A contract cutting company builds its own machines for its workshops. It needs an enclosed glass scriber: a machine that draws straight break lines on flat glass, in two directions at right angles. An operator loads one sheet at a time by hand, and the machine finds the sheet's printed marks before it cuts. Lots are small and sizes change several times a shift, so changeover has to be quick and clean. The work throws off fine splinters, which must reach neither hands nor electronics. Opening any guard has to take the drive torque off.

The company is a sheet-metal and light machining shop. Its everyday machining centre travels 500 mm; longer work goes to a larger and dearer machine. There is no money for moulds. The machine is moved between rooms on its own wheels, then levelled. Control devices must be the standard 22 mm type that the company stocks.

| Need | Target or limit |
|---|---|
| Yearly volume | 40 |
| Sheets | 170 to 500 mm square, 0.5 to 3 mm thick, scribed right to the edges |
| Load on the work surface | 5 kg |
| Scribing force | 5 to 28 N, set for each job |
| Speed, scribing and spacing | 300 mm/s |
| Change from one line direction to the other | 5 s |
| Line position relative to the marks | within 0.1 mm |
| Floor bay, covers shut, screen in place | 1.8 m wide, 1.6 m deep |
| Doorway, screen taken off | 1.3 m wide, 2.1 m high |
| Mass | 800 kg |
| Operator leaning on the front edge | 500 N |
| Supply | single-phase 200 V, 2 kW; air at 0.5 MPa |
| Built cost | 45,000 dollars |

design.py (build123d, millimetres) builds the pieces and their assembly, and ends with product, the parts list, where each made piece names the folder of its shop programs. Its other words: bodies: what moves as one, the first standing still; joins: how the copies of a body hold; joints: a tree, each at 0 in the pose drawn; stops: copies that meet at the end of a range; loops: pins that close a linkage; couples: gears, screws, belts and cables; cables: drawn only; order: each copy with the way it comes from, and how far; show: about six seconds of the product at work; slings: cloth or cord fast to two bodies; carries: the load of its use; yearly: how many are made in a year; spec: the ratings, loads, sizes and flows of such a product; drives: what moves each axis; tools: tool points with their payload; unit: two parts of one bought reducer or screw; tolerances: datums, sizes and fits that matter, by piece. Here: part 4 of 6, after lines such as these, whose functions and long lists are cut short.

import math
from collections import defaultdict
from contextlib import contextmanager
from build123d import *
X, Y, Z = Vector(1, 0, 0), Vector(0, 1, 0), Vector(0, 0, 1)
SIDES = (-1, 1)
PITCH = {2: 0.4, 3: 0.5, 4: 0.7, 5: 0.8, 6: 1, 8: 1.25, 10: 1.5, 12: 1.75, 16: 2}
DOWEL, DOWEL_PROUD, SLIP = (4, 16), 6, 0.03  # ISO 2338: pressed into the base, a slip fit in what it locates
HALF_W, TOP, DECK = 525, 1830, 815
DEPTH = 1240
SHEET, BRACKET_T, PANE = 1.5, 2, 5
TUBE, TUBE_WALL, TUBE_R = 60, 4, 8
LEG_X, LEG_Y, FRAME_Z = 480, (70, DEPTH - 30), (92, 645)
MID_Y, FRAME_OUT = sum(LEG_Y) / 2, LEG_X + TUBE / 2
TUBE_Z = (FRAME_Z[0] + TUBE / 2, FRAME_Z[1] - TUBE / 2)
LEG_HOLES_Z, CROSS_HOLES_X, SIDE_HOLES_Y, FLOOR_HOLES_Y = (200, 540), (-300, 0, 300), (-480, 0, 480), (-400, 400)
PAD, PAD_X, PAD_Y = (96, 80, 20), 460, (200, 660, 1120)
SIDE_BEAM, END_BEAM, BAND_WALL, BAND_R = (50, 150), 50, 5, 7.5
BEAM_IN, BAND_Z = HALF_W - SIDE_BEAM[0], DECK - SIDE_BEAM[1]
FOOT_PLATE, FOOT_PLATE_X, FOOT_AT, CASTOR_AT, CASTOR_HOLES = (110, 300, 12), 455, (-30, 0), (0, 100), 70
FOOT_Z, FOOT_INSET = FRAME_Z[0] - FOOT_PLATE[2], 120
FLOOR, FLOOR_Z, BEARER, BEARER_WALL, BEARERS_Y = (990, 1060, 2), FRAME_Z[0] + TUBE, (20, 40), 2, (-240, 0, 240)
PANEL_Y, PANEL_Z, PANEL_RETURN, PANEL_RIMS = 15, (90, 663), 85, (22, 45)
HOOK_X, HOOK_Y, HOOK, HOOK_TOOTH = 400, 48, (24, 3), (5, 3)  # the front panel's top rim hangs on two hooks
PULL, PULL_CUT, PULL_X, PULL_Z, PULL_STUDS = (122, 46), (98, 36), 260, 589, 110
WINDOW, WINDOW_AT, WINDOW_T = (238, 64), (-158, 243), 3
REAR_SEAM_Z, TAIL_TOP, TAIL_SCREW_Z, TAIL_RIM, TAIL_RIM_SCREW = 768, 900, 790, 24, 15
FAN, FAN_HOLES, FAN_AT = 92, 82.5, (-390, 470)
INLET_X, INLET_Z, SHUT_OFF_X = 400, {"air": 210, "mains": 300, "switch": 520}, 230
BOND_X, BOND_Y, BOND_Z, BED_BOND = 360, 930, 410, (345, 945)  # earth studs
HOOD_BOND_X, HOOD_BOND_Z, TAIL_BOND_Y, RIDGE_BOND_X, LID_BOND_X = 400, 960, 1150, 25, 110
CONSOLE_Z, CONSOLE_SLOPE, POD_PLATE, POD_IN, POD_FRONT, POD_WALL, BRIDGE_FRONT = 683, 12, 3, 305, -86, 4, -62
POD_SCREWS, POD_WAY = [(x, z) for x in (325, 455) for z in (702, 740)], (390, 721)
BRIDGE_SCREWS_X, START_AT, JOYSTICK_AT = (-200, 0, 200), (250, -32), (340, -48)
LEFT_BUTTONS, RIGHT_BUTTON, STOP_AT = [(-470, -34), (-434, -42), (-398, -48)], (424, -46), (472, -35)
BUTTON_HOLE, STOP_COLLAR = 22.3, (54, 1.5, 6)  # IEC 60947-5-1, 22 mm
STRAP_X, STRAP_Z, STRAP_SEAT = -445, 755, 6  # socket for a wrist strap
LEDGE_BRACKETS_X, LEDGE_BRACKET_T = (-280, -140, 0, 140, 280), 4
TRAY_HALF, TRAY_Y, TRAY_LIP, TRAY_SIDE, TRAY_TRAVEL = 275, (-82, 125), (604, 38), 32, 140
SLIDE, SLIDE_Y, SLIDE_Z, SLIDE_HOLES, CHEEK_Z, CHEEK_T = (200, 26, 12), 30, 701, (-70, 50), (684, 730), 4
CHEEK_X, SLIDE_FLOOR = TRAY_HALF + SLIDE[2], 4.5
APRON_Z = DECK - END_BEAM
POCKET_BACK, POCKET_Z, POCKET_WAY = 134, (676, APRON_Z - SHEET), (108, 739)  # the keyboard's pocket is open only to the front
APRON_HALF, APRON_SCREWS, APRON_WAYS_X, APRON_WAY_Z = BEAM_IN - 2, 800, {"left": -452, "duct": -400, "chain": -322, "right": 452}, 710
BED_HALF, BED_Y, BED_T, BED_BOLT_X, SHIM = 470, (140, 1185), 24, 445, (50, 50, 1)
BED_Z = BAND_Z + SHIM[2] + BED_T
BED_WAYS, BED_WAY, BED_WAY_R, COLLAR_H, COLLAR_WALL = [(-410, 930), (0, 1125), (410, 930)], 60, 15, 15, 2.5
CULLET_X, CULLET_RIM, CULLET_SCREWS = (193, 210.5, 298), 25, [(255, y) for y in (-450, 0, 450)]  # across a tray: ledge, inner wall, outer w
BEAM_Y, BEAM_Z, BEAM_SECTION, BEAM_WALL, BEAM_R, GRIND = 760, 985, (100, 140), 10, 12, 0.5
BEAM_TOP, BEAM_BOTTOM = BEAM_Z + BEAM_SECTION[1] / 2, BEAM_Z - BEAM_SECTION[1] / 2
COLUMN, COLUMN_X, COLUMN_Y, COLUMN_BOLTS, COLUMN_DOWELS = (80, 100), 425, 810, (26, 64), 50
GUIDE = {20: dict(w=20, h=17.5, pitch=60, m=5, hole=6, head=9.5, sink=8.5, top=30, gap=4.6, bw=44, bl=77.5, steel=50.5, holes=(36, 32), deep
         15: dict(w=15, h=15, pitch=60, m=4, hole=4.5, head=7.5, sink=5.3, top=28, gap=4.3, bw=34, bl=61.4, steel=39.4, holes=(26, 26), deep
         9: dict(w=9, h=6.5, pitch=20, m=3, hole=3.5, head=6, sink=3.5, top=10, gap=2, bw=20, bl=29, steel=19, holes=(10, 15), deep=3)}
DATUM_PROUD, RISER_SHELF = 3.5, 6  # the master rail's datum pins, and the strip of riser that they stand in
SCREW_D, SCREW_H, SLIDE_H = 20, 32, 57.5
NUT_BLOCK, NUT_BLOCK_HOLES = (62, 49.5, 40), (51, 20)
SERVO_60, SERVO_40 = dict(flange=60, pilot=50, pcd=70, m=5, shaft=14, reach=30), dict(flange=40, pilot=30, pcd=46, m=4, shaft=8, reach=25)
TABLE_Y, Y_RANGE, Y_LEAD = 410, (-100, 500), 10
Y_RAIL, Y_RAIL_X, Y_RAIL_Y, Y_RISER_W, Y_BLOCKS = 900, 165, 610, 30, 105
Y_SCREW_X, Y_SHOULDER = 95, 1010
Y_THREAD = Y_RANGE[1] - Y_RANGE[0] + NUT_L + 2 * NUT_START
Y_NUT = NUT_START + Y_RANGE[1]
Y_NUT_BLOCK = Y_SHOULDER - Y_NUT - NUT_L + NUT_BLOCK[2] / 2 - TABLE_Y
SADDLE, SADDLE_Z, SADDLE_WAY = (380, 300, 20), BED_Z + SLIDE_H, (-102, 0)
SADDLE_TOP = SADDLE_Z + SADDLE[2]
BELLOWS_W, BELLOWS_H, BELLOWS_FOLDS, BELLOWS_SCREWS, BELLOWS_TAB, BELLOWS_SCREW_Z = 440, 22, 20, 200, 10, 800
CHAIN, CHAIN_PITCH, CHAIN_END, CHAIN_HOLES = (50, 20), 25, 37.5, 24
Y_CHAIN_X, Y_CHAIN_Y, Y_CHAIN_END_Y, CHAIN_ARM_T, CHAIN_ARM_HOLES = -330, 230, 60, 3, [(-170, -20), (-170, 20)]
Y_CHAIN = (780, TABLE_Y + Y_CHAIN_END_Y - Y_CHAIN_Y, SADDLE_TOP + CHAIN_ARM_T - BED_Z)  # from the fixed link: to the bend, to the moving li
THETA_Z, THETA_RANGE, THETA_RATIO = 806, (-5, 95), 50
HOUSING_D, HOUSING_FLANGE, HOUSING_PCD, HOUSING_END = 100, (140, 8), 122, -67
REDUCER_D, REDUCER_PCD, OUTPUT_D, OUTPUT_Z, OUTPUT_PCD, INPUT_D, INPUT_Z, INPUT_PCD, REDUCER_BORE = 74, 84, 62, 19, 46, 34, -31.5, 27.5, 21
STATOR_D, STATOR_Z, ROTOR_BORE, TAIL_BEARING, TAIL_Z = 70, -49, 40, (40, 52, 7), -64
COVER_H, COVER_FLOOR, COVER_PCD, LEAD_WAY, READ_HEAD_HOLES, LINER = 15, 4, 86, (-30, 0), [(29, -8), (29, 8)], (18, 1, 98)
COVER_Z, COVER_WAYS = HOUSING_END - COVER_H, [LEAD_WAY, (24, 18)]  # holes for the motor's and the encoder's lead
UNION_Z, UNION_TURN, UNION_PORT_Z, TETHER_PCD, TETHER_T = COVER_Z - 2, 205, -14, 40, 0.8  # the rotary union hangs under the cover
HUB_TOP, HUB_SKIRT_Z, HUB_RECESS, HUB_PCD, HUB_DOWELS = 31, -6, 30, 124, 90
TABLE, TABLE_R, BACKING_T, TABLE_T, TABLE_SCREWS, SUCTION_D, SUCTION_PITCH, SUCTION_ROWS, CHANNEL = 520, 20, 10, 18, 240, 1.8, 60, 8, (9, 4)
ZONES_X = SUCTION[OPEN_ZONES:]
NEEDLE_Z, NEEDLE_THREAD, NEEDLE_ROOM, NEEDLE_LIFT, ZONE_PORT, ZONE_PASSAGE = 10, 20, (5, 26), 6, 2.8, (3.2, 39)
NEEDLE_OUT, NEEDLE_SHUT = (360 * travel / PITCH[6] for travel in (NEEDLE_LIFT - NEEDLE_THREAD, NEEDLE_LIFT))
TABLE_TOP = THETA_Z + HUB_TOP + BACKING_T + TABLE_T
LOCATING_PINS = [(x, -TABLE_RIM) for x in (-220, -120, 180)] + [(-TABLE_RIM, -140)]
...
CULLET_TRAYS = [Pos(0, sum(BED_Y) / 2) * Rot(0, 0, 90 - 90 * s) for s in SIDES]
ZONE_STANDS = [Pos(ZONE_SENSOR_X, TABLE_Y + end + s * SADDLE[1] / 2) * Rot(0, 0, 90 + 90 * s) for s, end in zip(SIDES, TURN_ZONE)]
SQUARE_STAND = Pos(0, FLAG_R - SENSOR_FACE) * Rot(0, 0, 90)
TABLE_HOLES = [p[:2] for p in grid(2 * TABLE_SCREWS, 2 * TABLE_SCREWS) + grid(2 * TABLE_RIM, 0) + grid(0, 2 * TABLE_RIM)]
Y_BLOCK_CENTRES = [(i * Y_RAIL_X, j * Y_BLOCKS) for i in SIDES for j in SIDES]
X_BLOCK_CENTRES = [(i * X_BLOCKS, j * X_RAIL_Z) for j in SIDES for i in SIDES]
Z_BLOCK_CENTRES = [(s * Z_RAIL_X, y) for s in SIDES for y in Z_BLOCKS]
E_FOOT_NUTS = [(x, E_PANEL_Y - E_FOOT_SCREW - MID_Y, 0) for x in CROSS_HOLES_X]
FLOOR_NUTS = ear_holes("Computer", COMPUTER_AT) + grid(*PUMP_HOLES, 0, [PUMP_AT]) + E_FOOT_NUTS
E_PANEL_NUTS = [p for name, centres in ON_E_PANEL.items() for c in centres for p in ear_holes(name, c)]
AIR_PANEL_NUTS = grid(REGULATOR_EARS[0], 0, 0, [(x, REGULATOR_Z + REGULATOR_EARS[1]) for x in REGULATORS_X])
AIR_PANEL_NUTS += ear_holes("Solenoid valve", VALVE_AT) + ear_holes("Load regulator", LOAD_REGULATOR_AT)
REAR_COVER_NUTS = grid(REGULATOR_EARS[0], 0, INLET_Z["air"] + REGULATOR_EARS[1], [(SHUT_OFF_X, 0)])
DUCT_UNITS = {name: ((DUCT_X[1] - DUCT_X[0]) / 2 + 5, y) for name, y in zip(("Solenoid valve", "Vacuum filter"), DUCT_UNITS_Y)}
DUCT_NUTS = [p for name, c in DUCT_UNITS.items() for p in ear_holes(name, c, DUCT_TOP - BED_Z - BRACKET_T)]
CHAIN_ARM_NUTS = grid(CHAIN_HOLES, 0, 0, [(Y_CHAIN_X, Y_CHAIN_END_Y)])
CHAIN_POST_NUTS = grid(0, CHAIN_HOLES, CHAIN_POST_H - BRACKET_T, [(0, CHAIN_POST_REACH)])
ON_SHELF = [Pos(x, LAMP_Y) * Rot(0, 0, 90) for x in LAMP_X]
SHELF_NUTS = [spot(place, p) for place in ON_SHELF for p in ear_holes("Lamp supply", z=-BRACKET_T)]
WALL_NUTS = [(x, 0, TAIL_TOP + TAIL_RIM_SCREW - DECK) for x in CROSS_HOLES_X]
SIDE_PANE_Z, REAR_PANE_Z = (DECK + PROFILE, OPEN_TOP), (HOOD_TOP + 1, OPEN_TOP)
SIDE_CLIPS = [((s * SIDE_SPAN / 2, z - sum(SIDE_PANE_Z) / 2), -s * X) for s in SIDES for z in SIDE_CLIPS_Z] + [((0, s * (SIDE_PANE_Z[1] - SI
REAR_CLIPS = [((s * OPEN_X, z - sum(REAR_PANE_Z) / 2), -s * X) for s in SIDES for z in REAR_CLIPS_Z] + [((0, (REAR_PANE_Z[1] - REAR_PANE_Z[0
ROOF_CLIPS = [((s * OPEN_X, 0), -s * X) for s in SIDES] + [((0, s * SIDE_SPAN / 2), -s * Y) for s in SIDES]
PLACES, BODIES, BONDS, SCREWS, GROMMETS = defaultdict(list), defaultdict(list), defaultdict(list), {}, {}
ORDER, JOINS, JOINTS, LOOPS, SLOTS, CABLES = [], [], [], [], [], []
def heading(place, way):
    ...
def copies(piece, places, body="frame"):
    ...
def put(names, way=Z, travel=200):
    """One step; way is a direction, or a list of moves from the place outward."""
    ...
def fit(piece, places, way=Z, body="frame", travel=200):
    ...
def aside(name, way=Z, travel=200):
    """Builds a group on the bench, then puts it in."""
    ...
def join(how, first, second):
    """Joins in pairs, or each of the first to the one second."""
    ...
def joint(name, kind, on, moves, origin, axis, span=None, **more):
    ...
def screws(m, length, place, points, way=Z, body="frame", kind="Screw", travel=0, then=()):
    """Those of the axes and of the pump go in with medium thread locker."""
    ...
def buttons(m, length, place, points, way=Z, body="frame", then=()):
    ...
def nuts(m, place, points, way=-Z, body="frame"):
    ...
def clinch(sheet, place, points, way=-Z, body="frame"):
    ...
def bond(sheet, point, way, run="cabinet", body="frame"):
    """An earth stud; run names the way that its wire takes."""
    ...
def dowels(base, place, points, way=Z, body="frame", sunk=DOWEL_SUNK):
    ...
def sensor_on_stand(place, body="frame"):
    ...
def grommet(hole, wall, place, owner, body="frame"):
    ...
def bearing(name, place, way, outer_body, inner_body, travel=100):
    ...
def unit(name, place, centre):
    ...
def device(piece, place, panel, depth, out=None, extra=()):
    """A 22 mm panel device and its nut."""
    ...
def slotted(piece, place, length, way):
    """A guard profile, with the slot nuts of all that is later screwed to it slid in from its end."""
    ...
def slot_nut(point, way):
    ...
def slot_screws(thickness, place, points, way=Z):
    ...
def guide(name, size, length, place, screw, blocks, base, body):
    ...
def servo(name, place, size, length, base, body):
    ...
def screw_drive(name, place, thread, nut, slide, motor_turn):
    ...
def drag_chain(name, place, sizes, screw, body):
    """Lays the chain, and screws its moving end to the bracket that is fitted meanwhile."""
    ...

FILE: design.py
def build_frame():
    corners = [(s, k) for k in (0, 1) for s in SIDES]
    legs = dict(zip(corners, fit("Leg", [Pos(s * LEG_X, LEG_Y[k], sum(FRAME_Z) / 2) * Rot(0, 0, 90 if k else 90 - 90 * s) for s, k in corners])))
    beams, low_tubes = [], []
    for k, way in enumerate((-Y, Y)):  # tubes and plates are joined by MIG fillets
        for tube in fit("Cross tube", [Pos(0, LEG_Y[k], z) * Rot(0, 0, 180 * k) for z in TUBE_Z], way):
            join("weld", [legs[s, k] for s in SIDES], [tube])
        if k:
            bond([tube], (-BOND_X, REAR_TUBE_Y, TUBE_Z[1]), -Y)
        else:
            join("weld", fit("Panel hook", [at((s * HOOK_X, HOOK_Y, FRAME_Z[1]), X, Y) for s in SIDES]), [tube])
    for s in SIDES:
        turn = Rot(0, 0, 90 - 90 * s)
        low, high = fit("Side tube", [Pos(s * LEG_X, MID_Y, z) * turn for z in TUBE_Z], s * X)
        low_tubes.append(low)
        for tube in (low, high):
            join("weld", [legs[s, 0], legs[s, 1]], [tube])
        join("weld", fit("Foot plate", [at((s * FOOT_PLATE_X, y - end * FOOT_INSET, FOOT_Z + FOOT_PLATE[2] / 2), -Z * s * end, s * X) for y, end in zip(LEG_Y, SIDES)], -Z), [low])
        pads = fit("Bed pad", [Pos(s * PAD_X, y, FRAME_Z[1]) * turn for y in PAD_Y])
        join("weld", pads, [high])
        beams += fit("Left beam" if s < 0 else "Right beam", Pos(s * (HALF_W - SIDE_BEAM[0] / 2), DEPTH / 2, DECK - SIDE_BEAM[1] / 2))
        join("weld", pads, beams[-1:])
    for bearer in fit("Floor bearer", [Pos(0, MID_Y + y, FLOOR_Z - BEARER[1] / 2) for y in BEARERS_Y]):
        join("weld", low_tubes, [bearer])
    front = fit("Front beam", Pos(0, END_BEAM / 2, DECK - END_BEAM / 2))
    join("weld", beams, fit("Rear beam", Pos(0, DEPTH - END_BEAM / 2, DECK - END_BEAM / 2)))
    plates = fit("Pod plate", [Pos(0, -POD_PLATE / 2, DECK) * Rot(0, 0, 90 - 90 * s) for s in SIDES], -Y)
    join("weld", plates, beams)
    cheeks = fit("Tray cheek", [at((s * (CHEEK_X + CHEEK_T / 2), SLIDE_Y, SLIDE_Z), X, Y) for s in SIDES], -Y)
    join("weld", cheeks, plates)
    join("weld", cheeks, fit("Keyboard pocket", Pos(0, 0, POCKET_Z[0]), Y))
    brackets = fit("Ledge bracket", [at((x, 0, DECK), X, Y) for x in LEDGE_BRACKETS_X], -Y)
    join("weld", beams + plates + cheeks + brackets, front)
    for s, plate, cheek in zip(SIDES, plates, cheeks):
        grommet(30, CHEEK_T, at((s * CHEEK_X, *POCKET_WAY), -s * X), [cheek])
        grommet(30, POD_PLATE, at((s * POD_WAY[0], -POD_PLATE, POD_WAY[1]), -Y), [plate])
        grommet(30, BAND_WALL, at(((1 + s) * SIDE_BEAM[0] / 2 - HALF_W, *BUNDLE_WAY), s * X), beams[:1])
    for plate in PLACES["Foot plate"]:
        castor, foot = (Pos(*tuple(spot(plate, p))[:2]) for p in (CASTOR_AT, FOOT_AT))
        put(copies("Castor fork", castor) + copies("Castor wheel", castor * at((-17.5, 20, 30), X)), -Z)
        screws(8, 16, castor, grid(CASTOR_HOLES, CASTOR_HOLES, FOOT_Z - 5), -Z)
        with aside(f"foot {len(PLACES['Levelling foot']) + 1}", -Z):
            fit("Levelling foot", foot)
            fit("Nut M16", foot * at((0, 0, FOOT_Z), -Z))
        fit("Nut M16", foot * Pos(0, 0, FRAME_Z[0]))


def build_electrics():
    face = at((0, AIR_PANEL_Y, 0), -Y, X)
    with aside("air panel", [Y * 120, Z * 800]):
        place = face * Pos(0, 0, -PANEL_T)
        clinch(panel := fit("Air panel", place), place, AIR_PANEL_NUTS)
        grommet(30, PANEL_T, face * Pos(*AIR_WAY), panel)
        for name, x in zip(("Filter regulator", "Precision regulator"), REGULATORS_X):
            fit(name, face * Pos(x, REGULATOR_Z), -Y)
            buttons(4, 8, face, grid(REGULATOR_EARS[0], 0, 2, [(x, REGULATOR_Z + REGULATOR_EARS[1])]))
        unit("Solenoid valve", face, VALVE_AT)
        unit("Load regulator", face, LOAD_REGULATOR_AT)
    buttons(4, 8, face, [(x, z, -PANEL_T) for x in CROSS_HOLES_X[:2] for z in TUBE_Z], -Z)
    place = Pos(0, MID_Y, FLOOR_Z)
    with aside("floor pan", [Z * 3, X * 1100]):
        clinch(fit("Floor pan", place), place, FLOOR_NUTS)
    floor = Pos(0, MID_Y, FLOOR_Z + FLOOR[2])
    buttons(4, 6, floor, [(s * LEG_X, y, 0) for s in SIDES for y in FLOOR_HOLES_Y])
    place = E_FACE * Pos(0, 0, -PANEL_T)
    with aside("electrical panel", [-Y * 10, Z * 800]):
        clinch(fit("Electrical panel", place), place, E_PANEL_NUTS)
        for name, centres in ON_E_PANEL.items():
            for centre in centres:
                unit(name, E_FACE, centre)
        fit("Earth stud", E_FACE * Pos(*EARTH_AT), Y)
        nuts(5, place, [EARTH_AT])
        fit("Standoff", [E_FACE * Pos(*BOARD_AT) * Pos(*p) for p in BOARD_HOLES], Y)
        fit("Interface board", E_FACE * Pos(*BOARD_AT, STANDOFF_H), Y)
        buttons(3, 6, E_FACE * Pos(*BOARD_AT, STANDOFF_H + BOARD[2]), BOARD_HOLES)
    buttons(4, 8, floor * Pos(0, 0, PANEL_T), E_FOOT_NUTS)
    buttons(4, 8, Pos(), [(x, REAR_TUBE_Y - PANEL_T, TUBE_Z[1]) for x in CROSS_HOLES_X], -Y)
    unit("Computer", floor, COMPUTER_AT)
    fit("Vacuum pump", floor * Pos(*PUMP_AT), travel=700)
    buttons(4, 8, floor, grid(*PUMP_HOLES, 4, [PUMP_AT]))


def build_console():
    deck = Pos(0, 0, DECK)
    for s in SIDES:
        place = at((s * CHEEK_X, SLIDE_Y, SLIDE_Z), -s * X, Y)
        slide = put(copies("Slide channel", place) + copies("Slide runner", place, "tray"), -s * X)
        buttons(4, 8, place, [(x, 0, -CHEEK_T) for x in SLIDE_HOLES], -Z)
    with aside("console bridge", -Y):
        join("weld", fit("Console bridge", deck), fit("Console floor", deck * Pos(0, 0, -END_BEAM), Y))
        for s in SIDES:
            device("Green button", deck * on_console(s * START_AT[0], START_AT[1]), SHEET, 28, Y)
    buttons(5, 8, deck, [(x, END_BEAM / 2 - 5, -END_BEAM - SHEET) for x in BRIDGE_SCREWS_X], -Z)
    for s, name, controls in ((-1, "Left pod", [("White button", c) for c in LEFT_BUTTONS]), (1, "Right pod", [("Green button", RIGHT_BUTTON)])):
        points = [(s * x, -POD_PLATE, z) for x, z in POD_SCREWS]
        with aside(name.lower(), -Y):
            shell = fit(name, deck)
            join("press", fit("Insert", [at(p, Y) for p in points], Y), shell)  # knurled, and melted in with a hot tip
            for piece, c in [("Joystick", (s * JOYSTICK_AT[0], JOYSTICK_AT[1])), *controls]:
                device(piece, deck * on_console(*c), POD_WALL, 42, Y)
            if s < 0:
                out = heading(STRAP_SOCKET, Z)
                fit("Strap socket", deck * STRAP_SOCKET, out)
                fit("Socket nut", deck * STRAP_SOCKET * at((0, 0, -STRAP_SEAT), -Z), [-out * 15, X * 30, Y * 90])
            else:
                place = deck * on_console(*STOP_AT)
                fit("Stop collar", place, heading(place, Z))
                device("Stop button", place * Pos(0, 0, STOP_COLLAR[1]), POD_WALL + STOP_COLLAR[1], 42, Y)
        buttons(5, 10, Pos(0, POD_PLATE, 0), points, Y)
    tray = fit("Keyboard tray", Pos(0, 0, CONSOLE_Z), -Y, "tray", 260)
    for s in SIDES:
        buttons(4, 8, Pos(), [(s * (TRAY_HALF - SHEET), SLIDE_Y + y, SLIDE_Z) for y in SLIDE_HOLES], -s * X, "tray", [Z * 35, -Y * 250])
    for piece, x in (("Keyboard", -40), ("Mouse", 226)):
        join("rests", fit(piece, Pos(x, -2, CONSOLE_Z + SHEET), [Z * 39, -Y * 250], "tray"), tray)
    joint("tray", "slide", "frame", "tray", (0, SLIDE_Y, SLIDE_Z), -Y, (0, TRAY_TRAVEL), holds_by=slide)


def build_y_axis():
    bed = Pos(0, 0, BED_Z)
    fit("Bed shim", [Pos(s * BED_BOLT_X, y, BAND_Z) for s in SIDES for y in PAD_Y])  # picked at each pad, so that the welded frame doesn't warp the bed
    plate = fit("Bed", bed)
    fit("Earth stud", bed * Pos(*BED_BOND))
    screws(12, 40, bed, [(s * BED_BOLT_X, y, 0) for s in SIDES for y in PAD_Y])
    with aside("front apron"):
        apron = fit("Front apron", Pos(0, 0, APRON_Z))
        for x in APRON_WAYS_X.values():
            grommet(30, SHEET, at((x, BED_Y[0] - 1 - SHEET, APRON_WAY_Z), -Y), apron)
    buttons(4, 6, Pos(), grid(APRON_SCREWS, 0, BELLOWS_SCREW_Z, [(0, END_BEAM + SHEET)]), Y)
    join("glue", fit("Cable collar", [bed * Pos(*p) for p in BED_WAYS]), plate)  # bedded in sealant
    dowels(plate, bed, BED_DOWELS)
    for place in Y_RISERS:
        bar = fit("Y riser", place)
        if place is Y_RISERS[1]:  # the master rail; the other one is set from it by running the saddle along
            dowels(bar, place, datum_pins(20, Y_RAIL), sunk=DOWEL[1] - DATUM_PROUD)
        guide("Y", 20, Y_RAIL, place * Pos(0, 0, SLIDE_H - GUIDE[20]["top"]), 45, [TABLE_Y - Y_RAIL_Y + k * Y_BLOCKS for k in SIDES], "frame", "saddle")
    screw_drive("Y", Y_DRIVE, Y_THREAD, Y_NUT, "saddle", 0)
    saddle, top = Pos(0, TABLE_Y, SADDLE_Z), Pos(0, TABLE_Y, SADDLE_TOP)
    for stand in ZONE_STANDS:
        sensor_on_stand(bed * stand)
    with aside("saddle with theta drive"):
        fit("Saddle", saddle, body="saddle")
        build_theta_drive()
        sensor_on_stand(top * SQUARE_STAND, "saddle")
    screws(5, 16, top, grid(*GUIDE[20]["holes"][::-1], -9, Y_BLOCK_CENTRES), body="saddle")
    screws(5, 20, top, grid(*NUT_BLOCK_HOLES, -9, [(Y_SCREW_X, Y_NUT_BLOCK)]), body="saddle")
    for tray in CULLET_TRAYS:
        fit("Cullet tray", bed * tray)
        buttons(4, 8, bed * tray * Pos(0, 0, SHEET), CULLET_SCREWS)
    with drag_chain("Y", at((Y_CHAIN_X, Y_CHAIN_Y, BED_Z), Z, Y), Y_CHAIN, 8, "saddle"):
        with aside("chain arm"):
            clinch(fit("Chain arm", top, body="saddle"), top, CHAIN_ARM_NUTS, body="saddle")
        buttons(5, 12, top, [(*p, CHAIN_ARM_T) for p in CHAIN_ARM_HOLES], body="saddle")
    for piece, s, length in BELLOWS:
        place = top * Pos(0, s * SADDLE[1] / 2, 0) * Rot(0, 0, 90 - 90 * s)
        fit(piece, place, body="saddle")
        buttons(4, 8, place, grid(BELLOWS_SCREWS, 0, 2, [(0, -BELLOWS_TAB)]), body="saddle")
        buttons(4, 8, place, grid(BELLOWS_SCREWS, 0, BELLOWS_SCREW_Z - SADDLE_TOP, [(0, length - 2)]), -Y)
    duct = Pos(DUCT_X[0], 0, BED_Z)
    with aside("service duct"):
        clinch(channel := fit("Service duct", duct), duct, DUCT_NUTS)
    buttons(5, 10, duct, [(20, y, BRACKET_T) for y in DUCT_SCREWS_Y])
    for y in DUCT_SCREWS_Y[:2]:
        grommet(20, BRACKET_T, duct * Pos(20, y, DUCT_TOP - BED_Z), channel)
    for name, centre in DUCT_UNITS.items():
        unit(name, Pos(DUCT_X[0], 0, DUCT_TOP), centre)
    joint("Y", "slide", "frame", "saddle", saddle.position, Y, Y_RANGE)


def build_theta_drive():
    z = lambda value: THETA * Pos(0, 0, value)
    with aside("theta drive"):
        housing = fit("Theta housing", THETA, body="saddle")
        _, inner = bearing("Tail bearing", z(TAIL_Z), Z, "saddle", "theta rotor")  # the inner ring is backed from below while the shaft is pressed in
        join("glue", fit("Theta stator", z(STATOR_Z), body="saddle"), housing)
        with aside("reducer with rotor"):
            put(copies("Reducer housing", THETA, "saddle") + copies("Reducer output", THETA, "table") + copies("Wave generator", THETA, "theta rotor"))
            shaft = fit("Rotor shaft", THETA, -Z, "theta rotor")
            screws(3, 8, THETA, bolt_circle(INPUT_PCD, 6, INPUT_Z - 4.5), -Z, "theta rotor", travel=60)
            join("glue", fit("Theta rotor", z(STATOR_Z - 1), -Z, "theta rotor"), shaft)
        join("press", inner, shaft)
        screws(3, 16, THETA, bolt_circle(REDUCER_PCD, 12, 8), body="saddle")
        join("glue", fit("Encoder ring", z(HOUSING_END - 7), -Z, "theta rotor"), shaft)
        with aside("theta cover", -Z):
            cover = fit("Theta cover", THETA, body="saddle")
            join("glue", fit("Hose liner", z(COVER_Z), body="saddle"), cover)
            for p in COVER_WAYS:
                grommet(8, COVER_FLOOR, THETA * at((*p, COVER_Z), -Z), cover, "saddle")
            fit("Encoder head", z(COVER_Z + COVER_FLOOR), body="saddle")
            screws(2, 10, z(COVER_Z + COVER_FLOOR), [(*p, 7) for p in READ_HEAD_HOLES], body="saddle")
        screws(4, 16, THETA, bolt_circle(COVER_PCD, 4, COVER_Z + 5.5, 45), -Z, "saddle")
    screws(5, 16, THETA, bolt_circle(HOUSING_PCD, 6, SADDLE_TOP - THETA_Z + HOUSING_FLANGE[1]), body="saddle")
    with aside("table hub"):
        hub = fit("Table hub", THETA, body="table")
        fit("Vacuum fitting", z(OUTPUT_Z + 2), -Z, "table")
        dowels(hub, THETA, grid(HUB_DOWELS, 0, HUB_TOP), body="table")
    screws(4, 12, THETA, bolt_circle(OUTPUT_PCD, 8, HUB_TOP - 5), body="table")
    put(copies("Rotary union", UNION, "saddle") + copies("Rotary union spindle", UNION, "table"), -Z, 40)
    buttons(3, 6, z(-TETHER_T), TETHER_HOLES, -Z, "saddle")

def build_table():
    z = lambda value: THETA * Pos(0, 0, value)
    fit("O ring", z(HUB_TOP - 0.5), body="table")
    with aside("backing plate"):
        backing = fit("Backing plate", z(HUB_TOP), body="table")
        join("press", fit("Dowel 6x30", [z(HUB_TOP - FLAG_DROP) * Pos(*p) for p in FLAGS], body="table"), backing)
    screws(6, 16, z(HUB_TOP), bolt_circle(HUB_PCD, 4, BACKING_T - 6.5, 45), body="table")
    # A film of vacuum grease seals the two plates, so the table comes off for cleaning
    table, top = fit("Vacuum table", z(HUB_TOP + BACKING_T), body="table"), Pos(0, TABLE_Y, TABLE_TOP)
    screws(5, 20, top, [(*p, -7) for p in TABLE_HOLES], body="table")
    join("press", fit("Locating pin", [top * Pos(*p, -TABLE_T) for p in LOCATING_PINS], body="table"), table)
    for k, x in enumerate(ZONES_X, 1):
        place = top * at((x, -TABLE / 2, NEEDLE_Z - TABLE_T), Y)
        needle = fit("Needle screw", place, -Y, f"zone {k}", 40)
        joint(f"zone {k}", "screw", "table", f"zone {k}", place.position, Y, (NEEDLE_OUT, NEEDLE_SHUT), pitch=PITCH[6], comes_out=True, holds_by=needle + table)
    joint("theta", "hinge", "saddle", "table", THETA.position, Z, THETA_RANGE)  # interlocked with Y: outside TURN_ZONE it must stand square
    joint("theta rotor", "hinge", "saddle", "theta rotor", THETA.position, Z)


def build_bridge():
    bed, beam = Pos(0, 0, BED_Z), Pos(0, BEAM_Y, BEAM_TOP)
    join("press", fit("Dowel 8x24", [bed * Pos(p) for p in grid(COLUMN_DOWELS, 0, -12, COLUMNS)]), ["Bed-1"])
    columns = fit("Column", [bed * Pos(*c) for c in COLUMNS])
    screws(10, 40, bed, grid(*COLUMN_BOLTS, -BED_T, COLUMNS), -Z, travel=180, then=[X * 1100])
    join("press", fit("Dowel 8x24", [Pos(*c, BEAM_BOTTOM + BEAM_WALL - 24) for c in COLUMNS]), columns)
    with aside("beam"):
        dowels(fit("Beam", Pos(0, BEAM_Y, BEAM_Z)), Pos(0, BEAM_Y, BEAM_Z), BEAM_DOWELS, -Y)
    screws(10, 25, Pos(), grid(0, COLUMN_DOWELS, BEAM_BOTTOM + BEAM_WALL, COLUMNS), travel=180)
    for place in X_RISERS:
        bar = fit("X riser", place, -Y)
        if place is X_RISERS[0]:  # the master rail lies on its pins; the other one is set from it
            dowels(bar, place, datum_pins(15, X_RAIL), sunk=DOWEL[1] - DATUM_PROUD)
        guide("X", 15, X_RAIL, place * Pos(0, 0, SLIDE_H - GUIDE[15]["top"]), 45, [HEAD_X + k * X_BLOCKS for k in SIDES], "frame", "carriage")
    screw_drive("X", X_DRIVE, X_THREAD, X_NUT, "carriage", -90)
    fit("Chain trough", beam)
    fit("Junction cover", beam)
    buttons(4, 10, beam, [(x, BEAM_TOP_SCREW_Y - BEAM_Y, SHEET) for x in TROUGH_SCREWS_X + JUNCTION_SCREWS_X])
    joint("X", "slide", "frame", "carriage", HEAD.position, X, X_RANGE)


def build_head():
    face, front = CARRIAGE[2], Z_PLATE_Z + Z_PLATE_T
    z = lambda value: Z_SCREW * Pos(0, 0, value)
    carriage = fit("Carriage", HEAD, -Y, "carriage")
    screws(4, 16, HEAD, grid(*GUIDE[15]["holes"], face - 12, X_BLOCK_CENTRES), body="carriage")
    screws(5, 16, HEAD, grid(*NUT_BLOCK_HOLES[::-1], face - CARRIAGE_CHANNEL[1] - 5.5), body="carriage")
    for s in SIDES:
        guide("Z", 9, Z_RAIL, HEAD * at((s * Z_RAIL_X, 0, face), Z, Y), 8, Z_BLOCKS, "carriage", "lift")
    join("press", fit("Dowel 6x16", [HEAD * Pos(*p, 1) for p in Z_LOW_STOPS], -Y, "carriage"), carriage)
    join("press", fit("Dowel 8x24", [HEAD * Pos(*p, face - 10) for p in Z_TOP_STOPS], -Y, "carriage"), carriage)
    fit("Sensor pad", HEAD * at((*Z_SENSOR, face), Z, Y), -Y, "carriage")
    fit("Axis sensor", HEAD * at((*Z_SENSOR, face + BRACKET_T), Z, Y), -Y, "carriage")
    screws(3, 10, HEAD, [(*Z_SENSOR, face + BRACKET_T + 3)], body="carriage")
    with aside("Z screw set", -Y):
        put((screw := copies("Z ball screw", z(Z_SHOULDER), "Z screw")) + copies("Z ball nut", z(Z_NUT), "lift"))
        fit("Z nut block", z(Z_NUT), body="lift")
        screws(3, 12, z(Z_NUT), [(*p, -4) for p in Z_NUT_HOLES], -Z, "lift")
        fit("Z bearing block", z(Z_SHOULDER - Z_LIP), body="carriage")
        for k in (0, 1):
            join("press", bearing("Bearing 706", z(Z_SHOULDER + k * Z_BEARING[2]), Z, "carriage", "Z screw")[1], screw)
        pair = Z_SHOULDER + 2 * Z_BEARING[2]
        fit("Z collar", z(pair), body="Z screw")
        fit("Z bearing cap", z(pair), body="carriage")
        buttons(3, 10, z(pair), grid(Z_BLOCK_SCREWS, 0, Z_CAP_T), body="carriage")  # tightened in turn to 0.5 N m
        fit("Lock nut M6", z(pair + Z_COLLAR_L), body="Z screw")  # it clamps collar and inner rings solid on the shoulder
        coupling = fit("Z coupling", z(pair + 13), body="Z screw")
    screws(3, 16, z(Z_SHOULDER - Z_LIP), grid(Z_BLOCK_SCREWS, 0, Z_BLOCK_SCREW_H, [(0, 1)]), -Y, "carriage")
    dowels(carriage, HEAD, CARRIAGE_DOWELS, Y, "carriage")
    top = z(CARRIAGE[1] / 2 + Z_MOTOR_T)
    fit("Z motor plate", z(CARRIAGE[1] / 2), body="carriage")
    screws(4, 12, top, grid(2 * Z_RAIL_X, 0, -5, [(0, Z_AXIS - face / 2)]), body="carriage")
    join("clamp", screw + servo("Z", top * at((0, 0, 0), -Z, -Y), SERVO_40, 12, "carriage", "Z screw"), coupling)
    post = top * Pos(CHAIN_POST_X, 0, 0)
    with drag_chain("X", Pos(X_CHAIN_X, X_CHAIN_Y, BEAM_TOP + SHEET), X_CHAIN, 10, "carriage"):
        with aside("chain post"):
            clinch(fit("Chain post", post, body="carriage"), post, CHAIN_POST_NUTS, body="carriage")
        buttons(4, 10, post, grid(0, 20, BRACKET_T), body="carriage")

    fit("Z plate", HEAD * Pos(0, 0, Z_PLATE_Z), -Y, "lift")
    screws(3, 8, HEAD, grid(*GUIDE[9]["holes"][::-1], front - 4.5, Z_BLOCK_CENTRES), body="lift")
    screws(3, 12, HEAD, grid(Z_BLOCK_SCREWS, 0, front - 4.5, [(0, Z_NUT + Z_NUT_H / 2)]), body="lift")
    guide("Load", 9, LOAD_RAIL, HEAD * at((0, LOAD_RAIL_Y, front), Z, Y), 8, [LOAD_BLOCK_Y - LOAD_RAIL_Y], "lift", "load slide")
    tip = Pos(WHEEL_TIP)
    wheel = tip * at((TRAIL, 0, WHEEL[0] / 2), Y)
    with aside("scribing head", -Y):
        body = fit("Head block", HEAD * Pos(0, HEAD_BLOCK_Y, HEAD_BLOCK_Z), body="load slide")
        seat = tip * Pos(0, 0, HEAD_BLOCK_Y - TIP)
        with aside("swivel", -Z):  # built on its stem, then slid into the block; it comes out the same way
            swivel = fit("Holder joint", tip, body="holder")
            magnet = fit("Magnet", tip * Pos(0, 0, SOCKET_TOP), -Z, "holder")
            join("glue", magnet, swivel)
            join("press", fit("Dowel 2x10", tip * at((CROSS_PIN[0], -5, CROSS_PIN[1]), Y), -Y, "holder"), swivel)
            fit("Swivel retainer", seat * Pos(0, 0, -SHEET), body="load slide")
            for k in (0, 1):
                bearing("Bearing 684", seat * Pos(0, 0, k * SWIVEL_BEARING[2]), Z, "load slide", "holder")
            fit("Stem screw", seat * Pos(0, 0, SWIVEL_H), body="holder")
        screws(2, 6, seat, grid(RETAINER_HOLES, 0, -SHEET), -Z, "load slide")
        with aside("holder with wheel", -Z):
            holder = fit("Wheel holder", tip, body="holder")
            fit("Scribing wheel", wheel, -Z, "wheel", 10)
            fit("Wheel pin", wheel * Pos(0, 0, -2.3), -Y, "holder", 10)
            join("press", fit("Pin sleeve", tip, -Z, "holder", 10), holder)
        join("magnet", holder, magnet)
    screws(3, 12, HEAD, grid(*GUIDE[9]["holes"][::-1], HEAD_BLOCK_Z + HEAD_BLOCK[2] - 10.5, [(0, LOAD_BLOCK_Y)]), body="load slide")
    cylinder = tip * Pos(0, 0, CYLINDER_Y - TIP)
    fit("Cylinder spacer", HEAD * Pos(0, CYLINDER_Y + CYLINDER_SCREW_Y, front), -Y, "lift")
    stud = tip * Pos(0, 0, HEAD_BLOCK_Y + HEAD_BLOCK[1] - TIP)
    fit("Floating joint", stud, body="load slide")
    with aside("load cylinder"):
        put(copies("Load cylinder", cylinder, "lift") + copies("Load cylinder rod", cylinder, "load slide"))
        fit("Rod nut", stud * Pos(0, 0, FLOAT_JOINT[1]), -Z, "load slide", 20)
    screws(3, 35, cylinder, grid(CYLINDER_SCREWS, 0, CYLINDER_SCREW_Y, [(0, -CYLINDER[2] / 2)]), -Y, "lift")
    joint("Z", "slide", "carriage", "lift", Z_SCREW.position, Z, Z_RANGE)
    joint("Z screw", "hinge", "carriage", "Z screw", Z_SCREW.position, Z)
    joint("load", "slide", "lift", "load slide", cylinder.position, Z, (0, LOAD_STROKE))
    joint("swivel", "hinge", "load slide", "holder", WHEEL_TIP + Z * (HEAD_BLOCK_Y - TIP), Z)
    joint("wheel", "hinge", "holder", "wheel", wheel.position, Y)


def build_cameras():
    arms = [Pos(s * ARM_X, CAMERA_RAIL_Y, BEAM_TOP) for s in SIDES]
    fit("Camera arm", arms)
    screws(6, 20, Pos(), [(s * ARM_X, y, BEAM_TOP + 12) for s in SIDES for y in ARM_HOLES_Y])
    slotted("Camera rail", Pos(0, CAMERA_RAIL_Y, BEAM_TOP - PROFILE / 2), 2 * BED_HALF, -Y)
    for arm in arms:
        slot_screws(12, arm, [(0, 0, 12)])
    t = CAMERA_HOLDER[1]
    for x in CAMERA_X:
        place = Pos(x, CAMERA_RAIL_Y, BEAM_TOP)
        fit("Camera holder", place)
        for p in grid(CAMERA_SCREWS, 0):
            slot_nut(spot(place, p), Z)
        fit("Thumb screw", [place * Pos(p) for p in grid(CAMERA_SCREWS, 0, t)])
        lens = place * Pos(0, -CAMERA_REACH, t)
        put(copies("Camera lens", lens) + copies("Camera", lens * Pos(0, 0, 126)) + copies("Lens knob", [lens * at((-LENS_BARREL / 2, 0, z), -X) for z in LENS_KNOBS_Z]))
        fit("Set screw", lens * at((0, -LENS_FLAT - 8, -t / 2), -Y), -Y)
    under = Vector(IONISER_X, CAMERA_RAIL_Y, BEAM_TOP - PROFILE)
    slot_nut(under, -Z)
    fit("Ioniser", Pos(under), -Z, travel=30)


def hinge_unit(name, place, body):
    put(copies(f"{name} fixed leaf", place) + copies(f"{name} moving leaf", place, body), heading(place, Z), 40)


def build_hood():
    with aside("hood frame", Z, 700):
        headers = []
        for y, end in zip(HOOD_Y, SIDES):
            headers += fit("Hood header", Pos(0, y, HOOD_TOP - HEADER_H / 2), end * Y)
            if end < 0:
                ridge = fit("Hood ridge", Pos(0, HOOD_MID, LID_TOP - RIDGE[1] / 2))
            for s in SIDES:
                post = fit("Hood post", Pos(s * HOOD_X, y, DECK + HOOD_FOOT[1]) * Rot(0, 0, 90 - 90 * s), s * X)
                foot = fit("Hood foot", Pos(s * HOOD_X, y, DECK) * Rot(0, 0, 90 + 90 * end), -Z)
                boss = fit("Post boss", at((s * STRUT_FOOT[0], HOOD_MID + end * (STRUT_Y + 5), STRUT_FOOT[1]), end * Y), -end * Y)
                join("weld", headers[-1:] + foot + boss, post)
        join("weld", headers, ridge)
        bond(post, (HOOD_IN, HOOD_Y[1], HOOD_BOND_Z), -X, "hood")
        for s in SIDES:
            bond(ridge, (s * RIDGE_BOND_X, HOOD_MID, LID_TOP - RIDGE[1]), -Z, "ridge")
            join("snap", fit("Video grommet", at((VIDEO_WAY_X, HOOD_Y[0], HOOD_TOP + (s - 1) * HEADER_H / 2), s * Z), s * Z, travel=15), headers[:1])
        join("press", fit("Tube plug", [Pos(s * HOOD_X, y, HOOD_TOP - PLUG_T) for y in HOOD_Y for s in SIDES]), [f"Hood post-{k + 1}" for k in range(4)])
    for foot in PLACES["Hood foot"]:
        screws(5, 16, foot, [(0, y, HOOD_FOOT[1]) for y in HOOD_FOOT_HOLES])
    screws(5, 30, Pos(), [(s * POST_X, POST_Y[1] - CORE, z) for s in SIDES for z in GUARD_TIES_Z], -Y)
    for s, body in zip(SIDES, ("left lid", "right lid")):
        lid = Pos(0, HOOD_MID, LID_TOP) * Rot(0, 0, 90 - 90 * s)
        switch = at((s * LID_SWITCH_X, HOOD_MID - HOOD_SPAN / 2, LID_SWITCH_Z), Y, s * X)
        magnet = at((s * LID_MAGNET_X, HOOD_MID - LID_HALF + SHEET, LID_SWITCH_Z), Y, -s * X)
        fit("Lid switch", switch, Y, travel=60)
        screws(4, 10, switch, grid(0, LID_SWITCH_HOLES, 4.5))
        with aside(body, Z, 700):
            sheet = fit("Hood lid", lid, body=body)
            for end in SIDES:
                boss = at((s * STRUT_HEAD[0], HOOD_MID + end * (STRUT_Y + 5), STRUT_HEAD[1]), end * Y, -end * X)
                doubler = fit("Lid doubler", boss * Pos(0, 0, LID_BOSS), -end * Y, body)
                join("weld", sheet + fit("Lid boss", boss, -end * Y, body), doubler)
            bond(sheet, (s * LID_BOND_X, HOOD_MID, HOOD_TOP), -Z, "lid", body)
            handle = at((s * HALF_W, HOOD_MID, LID_HANDLE_Z), s * X, Y)
            fit("Door handle", handle, s * X, body)
            buttons(5, 10, handle, grid(HANDLE[0], 0, -SHEET), -Z, body)
            clinch(sheet, magnet, grid(0, LID_SWITCH_HOLES, -SHEET), body=body)
            fit("Lid magnet", magnet, Y, body, 60)
            screws(4, 8, magnet, grid(0, LID_SWITCH_HOLES, 4.5), body=body)
            join("glue", fit("Lid bumper", [Pos(s * (HALF_W - 12), HOOD_MID + end * (LID_HALF - 35), LID_BOTTOM) for end in SIDES], -Z, body), sheet)
            hinges = [lid * at((LID_HINGE_X, y, 0), Z, -Y) for y in LID_HINGES_Y]
            for place in hinges:
                hinge_unit("Hinge", place, body)
                buttons(5, 10, place, hinge_holes(HINGE, 1, 2), body=body)
                nuts(5, place, hinge_holes(HINGE, 1, -SHEET), body=body)
        for place in hinges:
            buttons(5, 8, place, hinge_holes(HINGE, -1, 2))
        joint(body, "hinge", "frame", body, spot(lid, (LID_HINGE_X, 0, HINGE["r"])), -s * Y, (0, LID_OPEN))
        for end, where in zip(SIDES, ("front", "rear")):
            name = f"{body} {where} strut"
            foot, head = (Vector(s * p[0], HOOD_MID + end * STRUT_Y, p[1]) for p in (STRUT_FOOT, STRUT_HEAD))
            way = (head - foot).normalized()
            place = at(foot, way, Y.cross(way))
            put(copies("Gas spring rod", place, f"{name} rod") + copies("Gas spring tube", place, f"{name} tube"), [-end * Y * 20, -s * X * 300, -Z * 45, Y * 800])
            for p, on in ((foot, "frame"), (head, body)):
                fit("Shoulder screw", at(p + Y * end * 5, -end * Y), [-end * Y * 40, -s * X * 100, Z * (1350 - p.Z) * (p is head) - Z * 5, Y * 800], on)
            joint(f"{name} eye", "hinge", "frame", f"{name} rod", foot, Y)
            joint(name, "slide", f"{name} rod", f"{name} tube", head, way, (0, strut_length(LID_OPEN) - strut_length(0)))
            LOOPS.append({"between": [f"{name} tube", body], "at": head, "axis": Y})
    wall, shelf = Pos(0, HOOD_BACK, DECK), Pos(0, HOOD_BACK, SHELF_Z)
    post_screws = [(s * POST_SCREW_X, 0, z - DECK) for s in SIDES for z in POST_SCREWS_Z]
    with aside("hood wall", Y):
        clinch(sheet := fit("Hood wall", wall), wall, WALL_NUTS, -Y)
        bond(sheet, (HOOD_BOND_X, HOOD_BACK, HOOD_BOND_Z), -Y, "hood")
        with aside("lamp shelf", -Y):
            clinch(fit("Lamp shelf", shelf), shelf, SHELF_NUTS)
        buttons(5, 10, wall, [(x, SHEET, SHELF_Z - 16 - DECK) for x in SHELF_SCREWS_X], Y)
        nuts(5, wall, [(x, -BRACKET_T, SHELF_Z - 16 - DECK) for x in SHELF_SCREWS_X], -Y)
        for place in ON_SHELF:
            unit("Lamp supply", shelf * place, (0, 0))
    buttons(5, 8, wall * Pos(0, SHEET, 0), post_screws, Y)
    shield = Pos(0, GUARD_D - PANE, DECK)
    with aside("shield", -Y, 60):
        pane = fit("Shield", shield)
        hinges = [at((x, GUARD_D - PANE, FLAP_Z[1] + 1), -Y, -X) for x in FLAP_HINGES_X]
        for place in hinges:
            hinge_unit("Flap hinge", place, "flap")
        flap, edge = fit("Shield flap", shield, Y, "flap"), at((FLAP_MID, GUARD_D, FLAP_Z[0]), Y, -X)
        join("glue", stop := fit("Flap stop", edge, Y, travel=20), pane)
        # Two magnets, face to face, hold the flap shut with 7 N
        join("glue", fit("Flap magnet", edge * Pos(0, FLAP_MAGNET_Z, -FLAP_MAGNET[1]), -Y, "flap", 20), flap)
        join("glue", fit("Flap magnet", edge * Pos(0, FLAP_MAGNET_Z), Y, travel=20), stop)
        for place in hinges:
            for leaf, body in zip(SIDES, ("frame", "flap")):
                buttons(3, 10, place, hinge_holes(SMALL_HINGE, leaf, 2), body=body)
                nuts(3, place, hinge_holes(SMALL_HINGE, leaf, -PANE), body=body)
    fit("Jamb", [shield * Pos(s * POST_SCREW_X, -BRACKET_T / 2, 0) * Rot(0, 0, 90 - 90 * s) for s in SIDES], -Y)
    buttons(5, 12, shield * Pos(0, -BRACKET_T, 0), post_screws, -Y)
    joint("flap", "hinge", "frame", "flap", spot(hinges[0], Z * SMALL_HINGE["r"]), -X, (0, HINGE_OPEN), holds_by="hand")


def build_guard():
    slotted("Sill", Pos(0, POST_Y[0], DECK + SILL_H / 2), 2 * OPEN_X, Z)
    screws(5, 60, Pos(), [(x, POST_Y[0], DECK + SILL_H - PROFILE / 2 + CORE) for x in SILL_BOLTS_X])
    low = DECK + PROFILE / 2
    for s in SIDES:
        slotted("Low rail", Pos(s * POST_X, GUARD_D / 2, low) * Rot(0, 0, 90), SIDE_SPAN, s * X)
        screws(5, 30, Pos(), [(s * POST_X, GUARD_D / 2 + y, low + CORE) for y in LOW_RAIL_BOLTS])
        for y, end in zip(POST_Y, SIDES):
            slotted("Guard post" if end < 0 else "Rear guard post", at((s * POST_X, y, (DECK + OPEN_TOP) / 2), X, Z), OPEN_TOP - DECK, s * X)
            screws(5, 30, Pos(), [(s * POST_X, y + end * CORE, low)], end * Y)
        screws(5, 30, Pos(), [(s * (POST_X + CORE), POST_Y[0], DECK + SILL_H - PROFILE / 2)], s * X)


def finish_guard():
    for s, y in zip(SIDES, POST_Y):
        fit("Corner cap", [Pos(k * POST_X, y, RAIL_Z) * Rot(0, 0, 135 + 90 * s - 45 * s * k) for k in SIDES])
        slotted("Long rail", Pos(0, y, RAIL_Z) * Rot(0, 0, 90 + 90 * s), 2 * OPEN_X, Z)
    for s in SIDES:
        slotted("Short rail", Pos(s * POST_X, GUARD_D / 2, RAIL_Z) * Rot(0, 0, 90 * s), SIDE_SPAN, Z)
    for k, cap in enumerate(PLACES["Corner cap"], 1):
        for way in (Z, -X, -Y):
            screws(5, 16, cap, [way * (5 - PROFILE / 2)], way)
            join("press", fit("Cap plug", cap * at(way * (PROFILE / 2 - 1 - CAP_PLUG[1]), way), heading(cap, way), travel=20), [f"Corner cap-{k}"])
    inner = GUARD_D - PROFILE
    for s in SIDES:
        for place in (at((s * OPEN_X, POST_Y[1], OPEN_TOP), -Z, -s * X), at((s * POST_X, inner, OPEN_TOP), -Z, -Y), at((s * POST_X, inner, DECK + PROFILE), Z, -Y)):
            fit("Gusset", place, heading(place, X), travel=60)
            slot_screws(GUSSET[2], place, [(GUSSET_HOLE, 0, GUSSET[2])])
            slot_screws(GUSSET[2], place, [(GUSSET[2], 0, GUSSET_HOLE)], X)
        place = at((s * POST_X, PROFILE, CURTAIN_Z), Y, -s * Z)
        fit("Light curtain", place, Y, travel=20)
        slot_screws(4, place, grid(CURTAIN_HOLES, 0, 4))
        for place in (at((s * CATCH_X, POST_Y[0], OPEN_TOP), -Z), Pos(s * CATCH_X, POST_Y[0], DECK + SILL_H)):
            fit("Door switch" if place.position.Z > HANDLE_Z else "Door catch", place, -Y)
            slot_screws(4, place, grid(CATCH_HOLES, 0, 4))
    panes = [("Side pane", at((s * (HALF_W - PANE / 2), GUARD_D / 2, sum(SIDE_PANE_Z) / 2), s * X, s * Y), SIDE_CLIPS) for s in SIDES]
    panes += [("Rear pane", at((0, GUARD_D - PANE / 2, sum(REAR_PANE_Z) / 2), Y, -X), REAR_CLIPS), ("Roof pane", Pos(0, GUARD_D / 2, TOP - PANE / 2), ROOF_CLIPS)]
    for piece, place, clips in panes:
        for p, way in clips:
            clip = place * at((*p, -PANE / 2), -Z, way)
            fit("Pane clip", clip, heading(place, Z), travel=60)
            slot_screws(CLIP[1], clip, [(CLIP[1], 0, PROFILE / 2 - PANE)], X)
        fit(piece, place, heading(place, Z), travel=60)
        buttons(4, 10, place, [Vector(*p, PANE / 2) + way * CLIP_HOLE for p, way in clips])
    join("rests", fit("Glass sheet", Pos(0, TABLE_Y, TABLE_TOP), [Z * 10, -Y * 100], "table"), ["Vacuum table-1"])  # the vacuum holds it down
    for s, body in zip(SIDES, ("left door", "right door")):
        with aside(body, -Y):
            door = fit("Door", Pos(0, PANE / 2, sum(DOOR_Z) / 2) * Rot(0, 0, 90 - 90 * s), body=body)
            handle = at((s * HANDLE_X, 0, HANDLE_Z), -Y, Z)
            fit("Door handle", handle, -Y, body)
            buttons(5, 12, handle, grid(HANDLE[0], 0, -PANE), -Z, body)
            join("glue", fit("Strike plate", [at((s * CATCH_X, PANE, z), Y) for z in (DOOR_Z[0] + 8, DOOR_Z[1] - 8)], Y, body), door)
            hinges = [at((s * DOOR_HINGE_X, 0, z), -Y, s * Z) for z in DOOR_HINGES_Z]
            for place in hinges:
                hinge_unit("Hinge", place, body)
                buttons(5, 12, place, hinge_holes(HINGE, 1, 2), body=body)
                nuts(5, place, hinge_holes(HINGE, 1, -PANE), body=body)
        for place in hinges:
            slot_screws(2, place, hinge_holes(HINGE, -1, 2))
        joint(body, "hinge", "frame", body, (s * DOOR_HINGE_X, -HINGE["r"], HANDLE_Z), s * Z, (0, HINGE_OPEN))


def build_fittings():
    box = Pos(-HALF_W, 0, BOX_Z)
    with aside("side box back", -X):
        back = fit("Side box back", box)
        for s in SIDES:
            clinch(back, box, [(*BOX_TAB, s * (BOX[2] / 2 - SHEET - BOX_BACK_T))], -s * Z)
    slot_screws(BOX_BACK_T, box, [(-BOX_BACK_T, PROFILE / 2, s * BOX_SCREWS / 2) for s in SIDES], -X)
    with aside("side box", -X):
        shell = fit("Side box", box)
        for piece, row in zip(("Pressure switch", "Blanking plug", "Panel gauge", "Red button"), BOX_FACE_Z.values()):
            for z in row:
                place = at((BOX_FACE_X, 0, z), -Y, X)
                device(piece, place, SHEET, 32, X, copies("Pressure display", place * Pos(0, 3, 6)) if len(row) > 1 else ())
        for s in SIDES:
            grommet(30, SHEET, box * at((*BOX_WAY, s * BOX[2] / 2), s * Z), shell)
    for s in SIDES:
        buttons(4, 8, box, [(*BOX_TAB, s * BOX[2] / 2)], s * Z)
    put(copies("Tower pole", TOWER) + copies("Tower blue lens", TOWER * Pos(0, 0, 104)) + copies("Tower amber lens", TOWER * Pos(0, 0, 126)), -X)
    slot_screws(4, TOWER, [(TOWER_OUT[0] - 4, TOWER_OUT[1], s * 9) for s in SIDES], -X)

    rail, base = at((HALF_W, GUARD_D / 2, MONITOR_RAIL_Z), X, Y), Pos(*SWIVEL_AT, MONITOR_RAIL_Z)
    fit("Monitor rail", rail, X)
    slot_screws(MONITOR_RAIL[1], rail, grid(GUARD_D - PROFILE, 30, MONITOR_RAIL[1]))
    arm = put(copies("Arm base", base) + copies("Arm head", base * Rot(0, 0, MONITOR_YAW), "monitor"), X)
    buttons(5, 12, rail, grid(*ARM_BASE_HOLES, MONITOR_RAIL[1] + 5, [(SWIVEL_AT[1] - GUARD_D / 2, 0)]))
    put(copies("Monitor", SCREEN, "monitor") + copies("Monitor screen", SCREEN * Pos(0, 0, -4), "monitor"), heading(SCREEN, Z))
    buttons(4, 10, SCREEN, grid(VESA, VESA, -MONITOR[2] - 4), -Z, "monitor")
    joint("monitor", "hinge", "frame", "monitor", base.position, Z, (-MONITOR_SWING, MONITOR_SWING), holds_by=arm)

def build_covers():
    lift = Z * (HOOK_TOOTH[1] + 0.5)
    with aside("front panel", [lift, -Y * (PANEL_Y + PANEL_RIMS[1] + 1 - HOOK_Y), -lift, -Y * 200]):
        panel = fit("Front panel", Pos(0, PANEL_Y, 0))
        bond(panel, (BOND_X, PANEL_Y + SHEET, BOND_Z), Y)
        join("glue", fit("Window", at((WINDOW_AT[0], PANEL_Y + SHEET, WINDOW_AT[1]), Y), Y), panel)  # double-sided tape
        for s in SIDES:
            place = at((s * PULL_X, PANEL_Y, PULL_Z), -Y, X)
            fit("Recessed pull", place, -Y)
            nuts(3, place, grid(PULL_STUDS, 0, -SHEET))
    for s in SIDES:
        with aside(f"side cover {len(PLACES['Side cover']) + 1}", s * X):
            bond(fit("Side cover", Pos(s * (FRAME_OUT + SHEET / 2), MID_Y, 0)), (s * FRAME_OUT, BOND_Y, BOND_Z), -s * X)
        buttons(4, 6, Pos(s * (FRAME_OUT + SHEET), 0, 0), [(0, LEG_Y[0], z) for z in LEG_HOLES_Z] + [(0, MID_Y + y, z) for y in SIDE_HOLES_Y for z in TUBE_Z], s * X)
    outside = Pos(0, DEPTH + SHEET, 0)
    with aside("rear cover", Y):
        bond(cover := fit("Rear cover", Pos(0, DEPTH, 0)), (BOND_X, DEPTH, BOND_Z), -Y)
        clinch(cover, Pos(0, DEPTH, 0), REAR_COVER_NUTS, -Y)
        fit("Shut off valve", SHUT_OFF, Y)
        buttons(4, 8, outside * Pos(0, 2, 0), REAR_COVER_NUTS, Y)
        for piece, z in zip(("Air inlet", "Cable gland", "Main switch"), INLET_Z.values()):
            device(piece, outside * at((INLET_X, 0, z), Y), SHEET, 55)
        fan = at((FAN_AT[0], DEPTH, FAN_AT[1]), -Y)
        fit("Fan", fan, -Y)
        buttons(4, 10, fan, grid(FAN_HOLES, FAN_HOLES, -SHEET), -Z)
    with aside("tail cover", Y):
        bond(fit("Tail cover", Pos(0, DEPTH, TAIL_TOP)), (HOOD_BOND_X, TAIL_BOND_Y, TAIL_TOP - SHEET), -Z, "hood")
    buttons(4, 6, outside, [(s * LEG_X, 0, z) for s in SIDES for z in LEG_HOLES_Z], Y)
    buttons(5, 8, outside, [(x, 0, TAIL_SCREW_Z) for x in CROSS_HOLES_X], Y)
    buttons(4, 6, Pos(0, HOOD_BACK + 2 * SHEET, DECK), WALL_NUTS, Y)


BELLOWS = [("Front bellows", -1, TABLE_Y - SADDLE[1] / 2 - END_BEAM - SHEET), ("Rear bellows", 1, DEPTH - END_BEAM - TABLE_Y - SADDLE[1] / 2)]
Z_SCREW = Pos(spot(HEAD, (0, 0, Z_AXIS)))
WHEEL_TIP = spot(HEAD, (0, TIP, WHEEL_Z))
TOWER = Pos(-HALF_W - TOWER_OUT[0], POST_Y[0] - TOWER_OUT[1], TOWER_Z)
SCREEN = Pos(*SWIVEL_AT, MONITOR_Z) * Rot(0, 0, MONITOR_YAW) * at((*MONITOR_AT, 0), -Y, X)

for stage in (build_frame, build_electrics, build_console, build_y_axis, build_table, build_bridge, build_head, build_cameras, build_guard, build_hood, finish_guard, build_fittings, build_covers):
    stage()


# ---------------------------------------------------------------- cables and hoses

def cable(d, finish, *stretches):
    """Each stretch is a body and the corners of the way on it; corners are rounded to 3.5 diameters."""
    through = []
    for body, *points in stretches:
        line = [Vector(p) for p in points]
        ways = [(b - a).normalized() for a, b in zip(line, line[1:])]
        through.append([body, line[0], ways[0]])
        for before, corner, after, a, b in zip(line, line[1:], line[2:], ways, ways[1:]):
            back = min(max(3.5 * d * math.tan(math.radians(a.get_angle(b)) / 2), 2 * d), 0.49 * (corner - before).length, 0.49 * (after - corner).length)
            through += [[body, corner - a * back, a], [body, corner + b * back, b]]
        through.append([body, line[-1], ways[-1]])
    CABLES.append({"d": d, "finish": finish, "through": through})


def from_panel(point, lane, side):
    """From a point over the electrical panel back to a wiring lane; with a side, on along the lane and round that edge of the panel."""
    start, edge = spot(E_FACE, point), side * (E_PANEL[0] / 2 + (lane - E_PANEL_Y) / 3)
    return [start, (start.X, lane, start.Z)] + [(edge, y, start.Z) for y in (lane, E_PANEL_Y) if side]


def socket(name, end, lane, index=0, aside_by=0, side=0):
    """The way from the upper (1) or lower (-1) socket of a unit on the electrical panel."""
    (x, z), (_, high, deep) = ON_E_PANEL[name][index], UNITS[name]
    return from_panel((x + aside_by, z + 0.3 * end * high, deep), lane, side)


def terminal(name, lane, side=0):
    """The same from a terminal of the interface board."""
    return from_panel(Vector(*BOARD_AT, STANDOFF_H + BOARD[2]) + TERMINALS[name], lane, side)


def port(k, end, height):
    """From a socket of the computer, upward."""
    x, y = COMPUTER_AT[0] - 100 + 20 * k, MID_Y + COMPUTER_AT[1] + 0.3 * end * UNITS["Computer"][1]
    return [(x, y, FLOOR_Z + FLOOR[2] + UNITS["Computer"][2]), (x, y, height)]


def round_bend(fixed_link, way, sizes):
    """Corners round a drag chain's bend."""
    bend, _, rise = sizes
    r, a = rise / 2, rise / 2 * math.tan(math.pi / 8)
    return [Vector(fixed_link) + way * (bend + u) + Z * v for u, v in ((a, 0), (r, r - a), (r, r + a), (a, rise), (-a, rise))]


def upper_run(fixed_link, way, sizes, body):
    bend, moving, rise = sizes
    for s in SIDES:
        line = Vector(fixed_link) + Z * rise + Z.cross(way) * s * (CHAIN[0] - CHAIN[1]) / 2
        CABLES.append({"d": CHAIN[1], "finish": "black plastic", "through": [["frame", line + way * bend, -way], [body, line + way * (moving + CHAIN_END), -way]]})


def through_apron(way, dx, dz, down):
    """From over the bed through a bushing of the apron, and down into the cabinet."""
    x, z = APRON_WAYS_X[way] + dx, APRON_WAY_Z + dz
    y, past_tube = FRONT_GAP - 10, x + {"left": 25, "right": -25}.get(way, 0)
    return [(x, BED_Y[0] + 40, z), (x, y, z), (past_tube, y, BAND_Z), (past_tube, y, down)]


def through_air_panel(dx, dz, to=200):
    return [(AIR_WAY[0] + dx, y, AIR_WAY[1] + dz) for y in (40, to)]


def duct_port(name, end):
    x, y = DUCT_UNITS[name]
    return (DUCT_X[0] + x, y + 0.3 * end * UNITS[name][1], DUCT_TOP + UNITS[name][2])


def wire(d, finish, start, end):
    cable(d, finish, ("frame", *start, *end[::-1]))


POWER, SIGNAL, AIR, EARTH = "black rubber", "dark grey rubber", "blue plastic", "green rubber"
MAINS = 9  # sheathed cord, three cores of 2 mm2
LEAD_LOOP, LEAD_LOOP_Y = 90, (93, 116)  # slack behind keyboard and mouse for the tray's travel
UNDER_BED, FRONT_GAP = 560, (LEG_Y[0] + TUBE / 2 + BED_Y[0]) / 2
# Tubes branch at push-in tees on the ports; the tees, plugs and cable ties aren't drawn
FROM_VALVE = [(VALVE_AT[0], y, VALVE_AT[1] + 25) for y in (AIR_PANEL_Y - UNITS["Solenoid valve"][2], 40)]
FROM_FILTER = [(REGULATORS_X[0] + dx, AIR_PANEL_Y - 22, REGULATOR_Z) for dx in (30, 50)] + [(REGULATORS_X[0] + 50, 40, 380)]
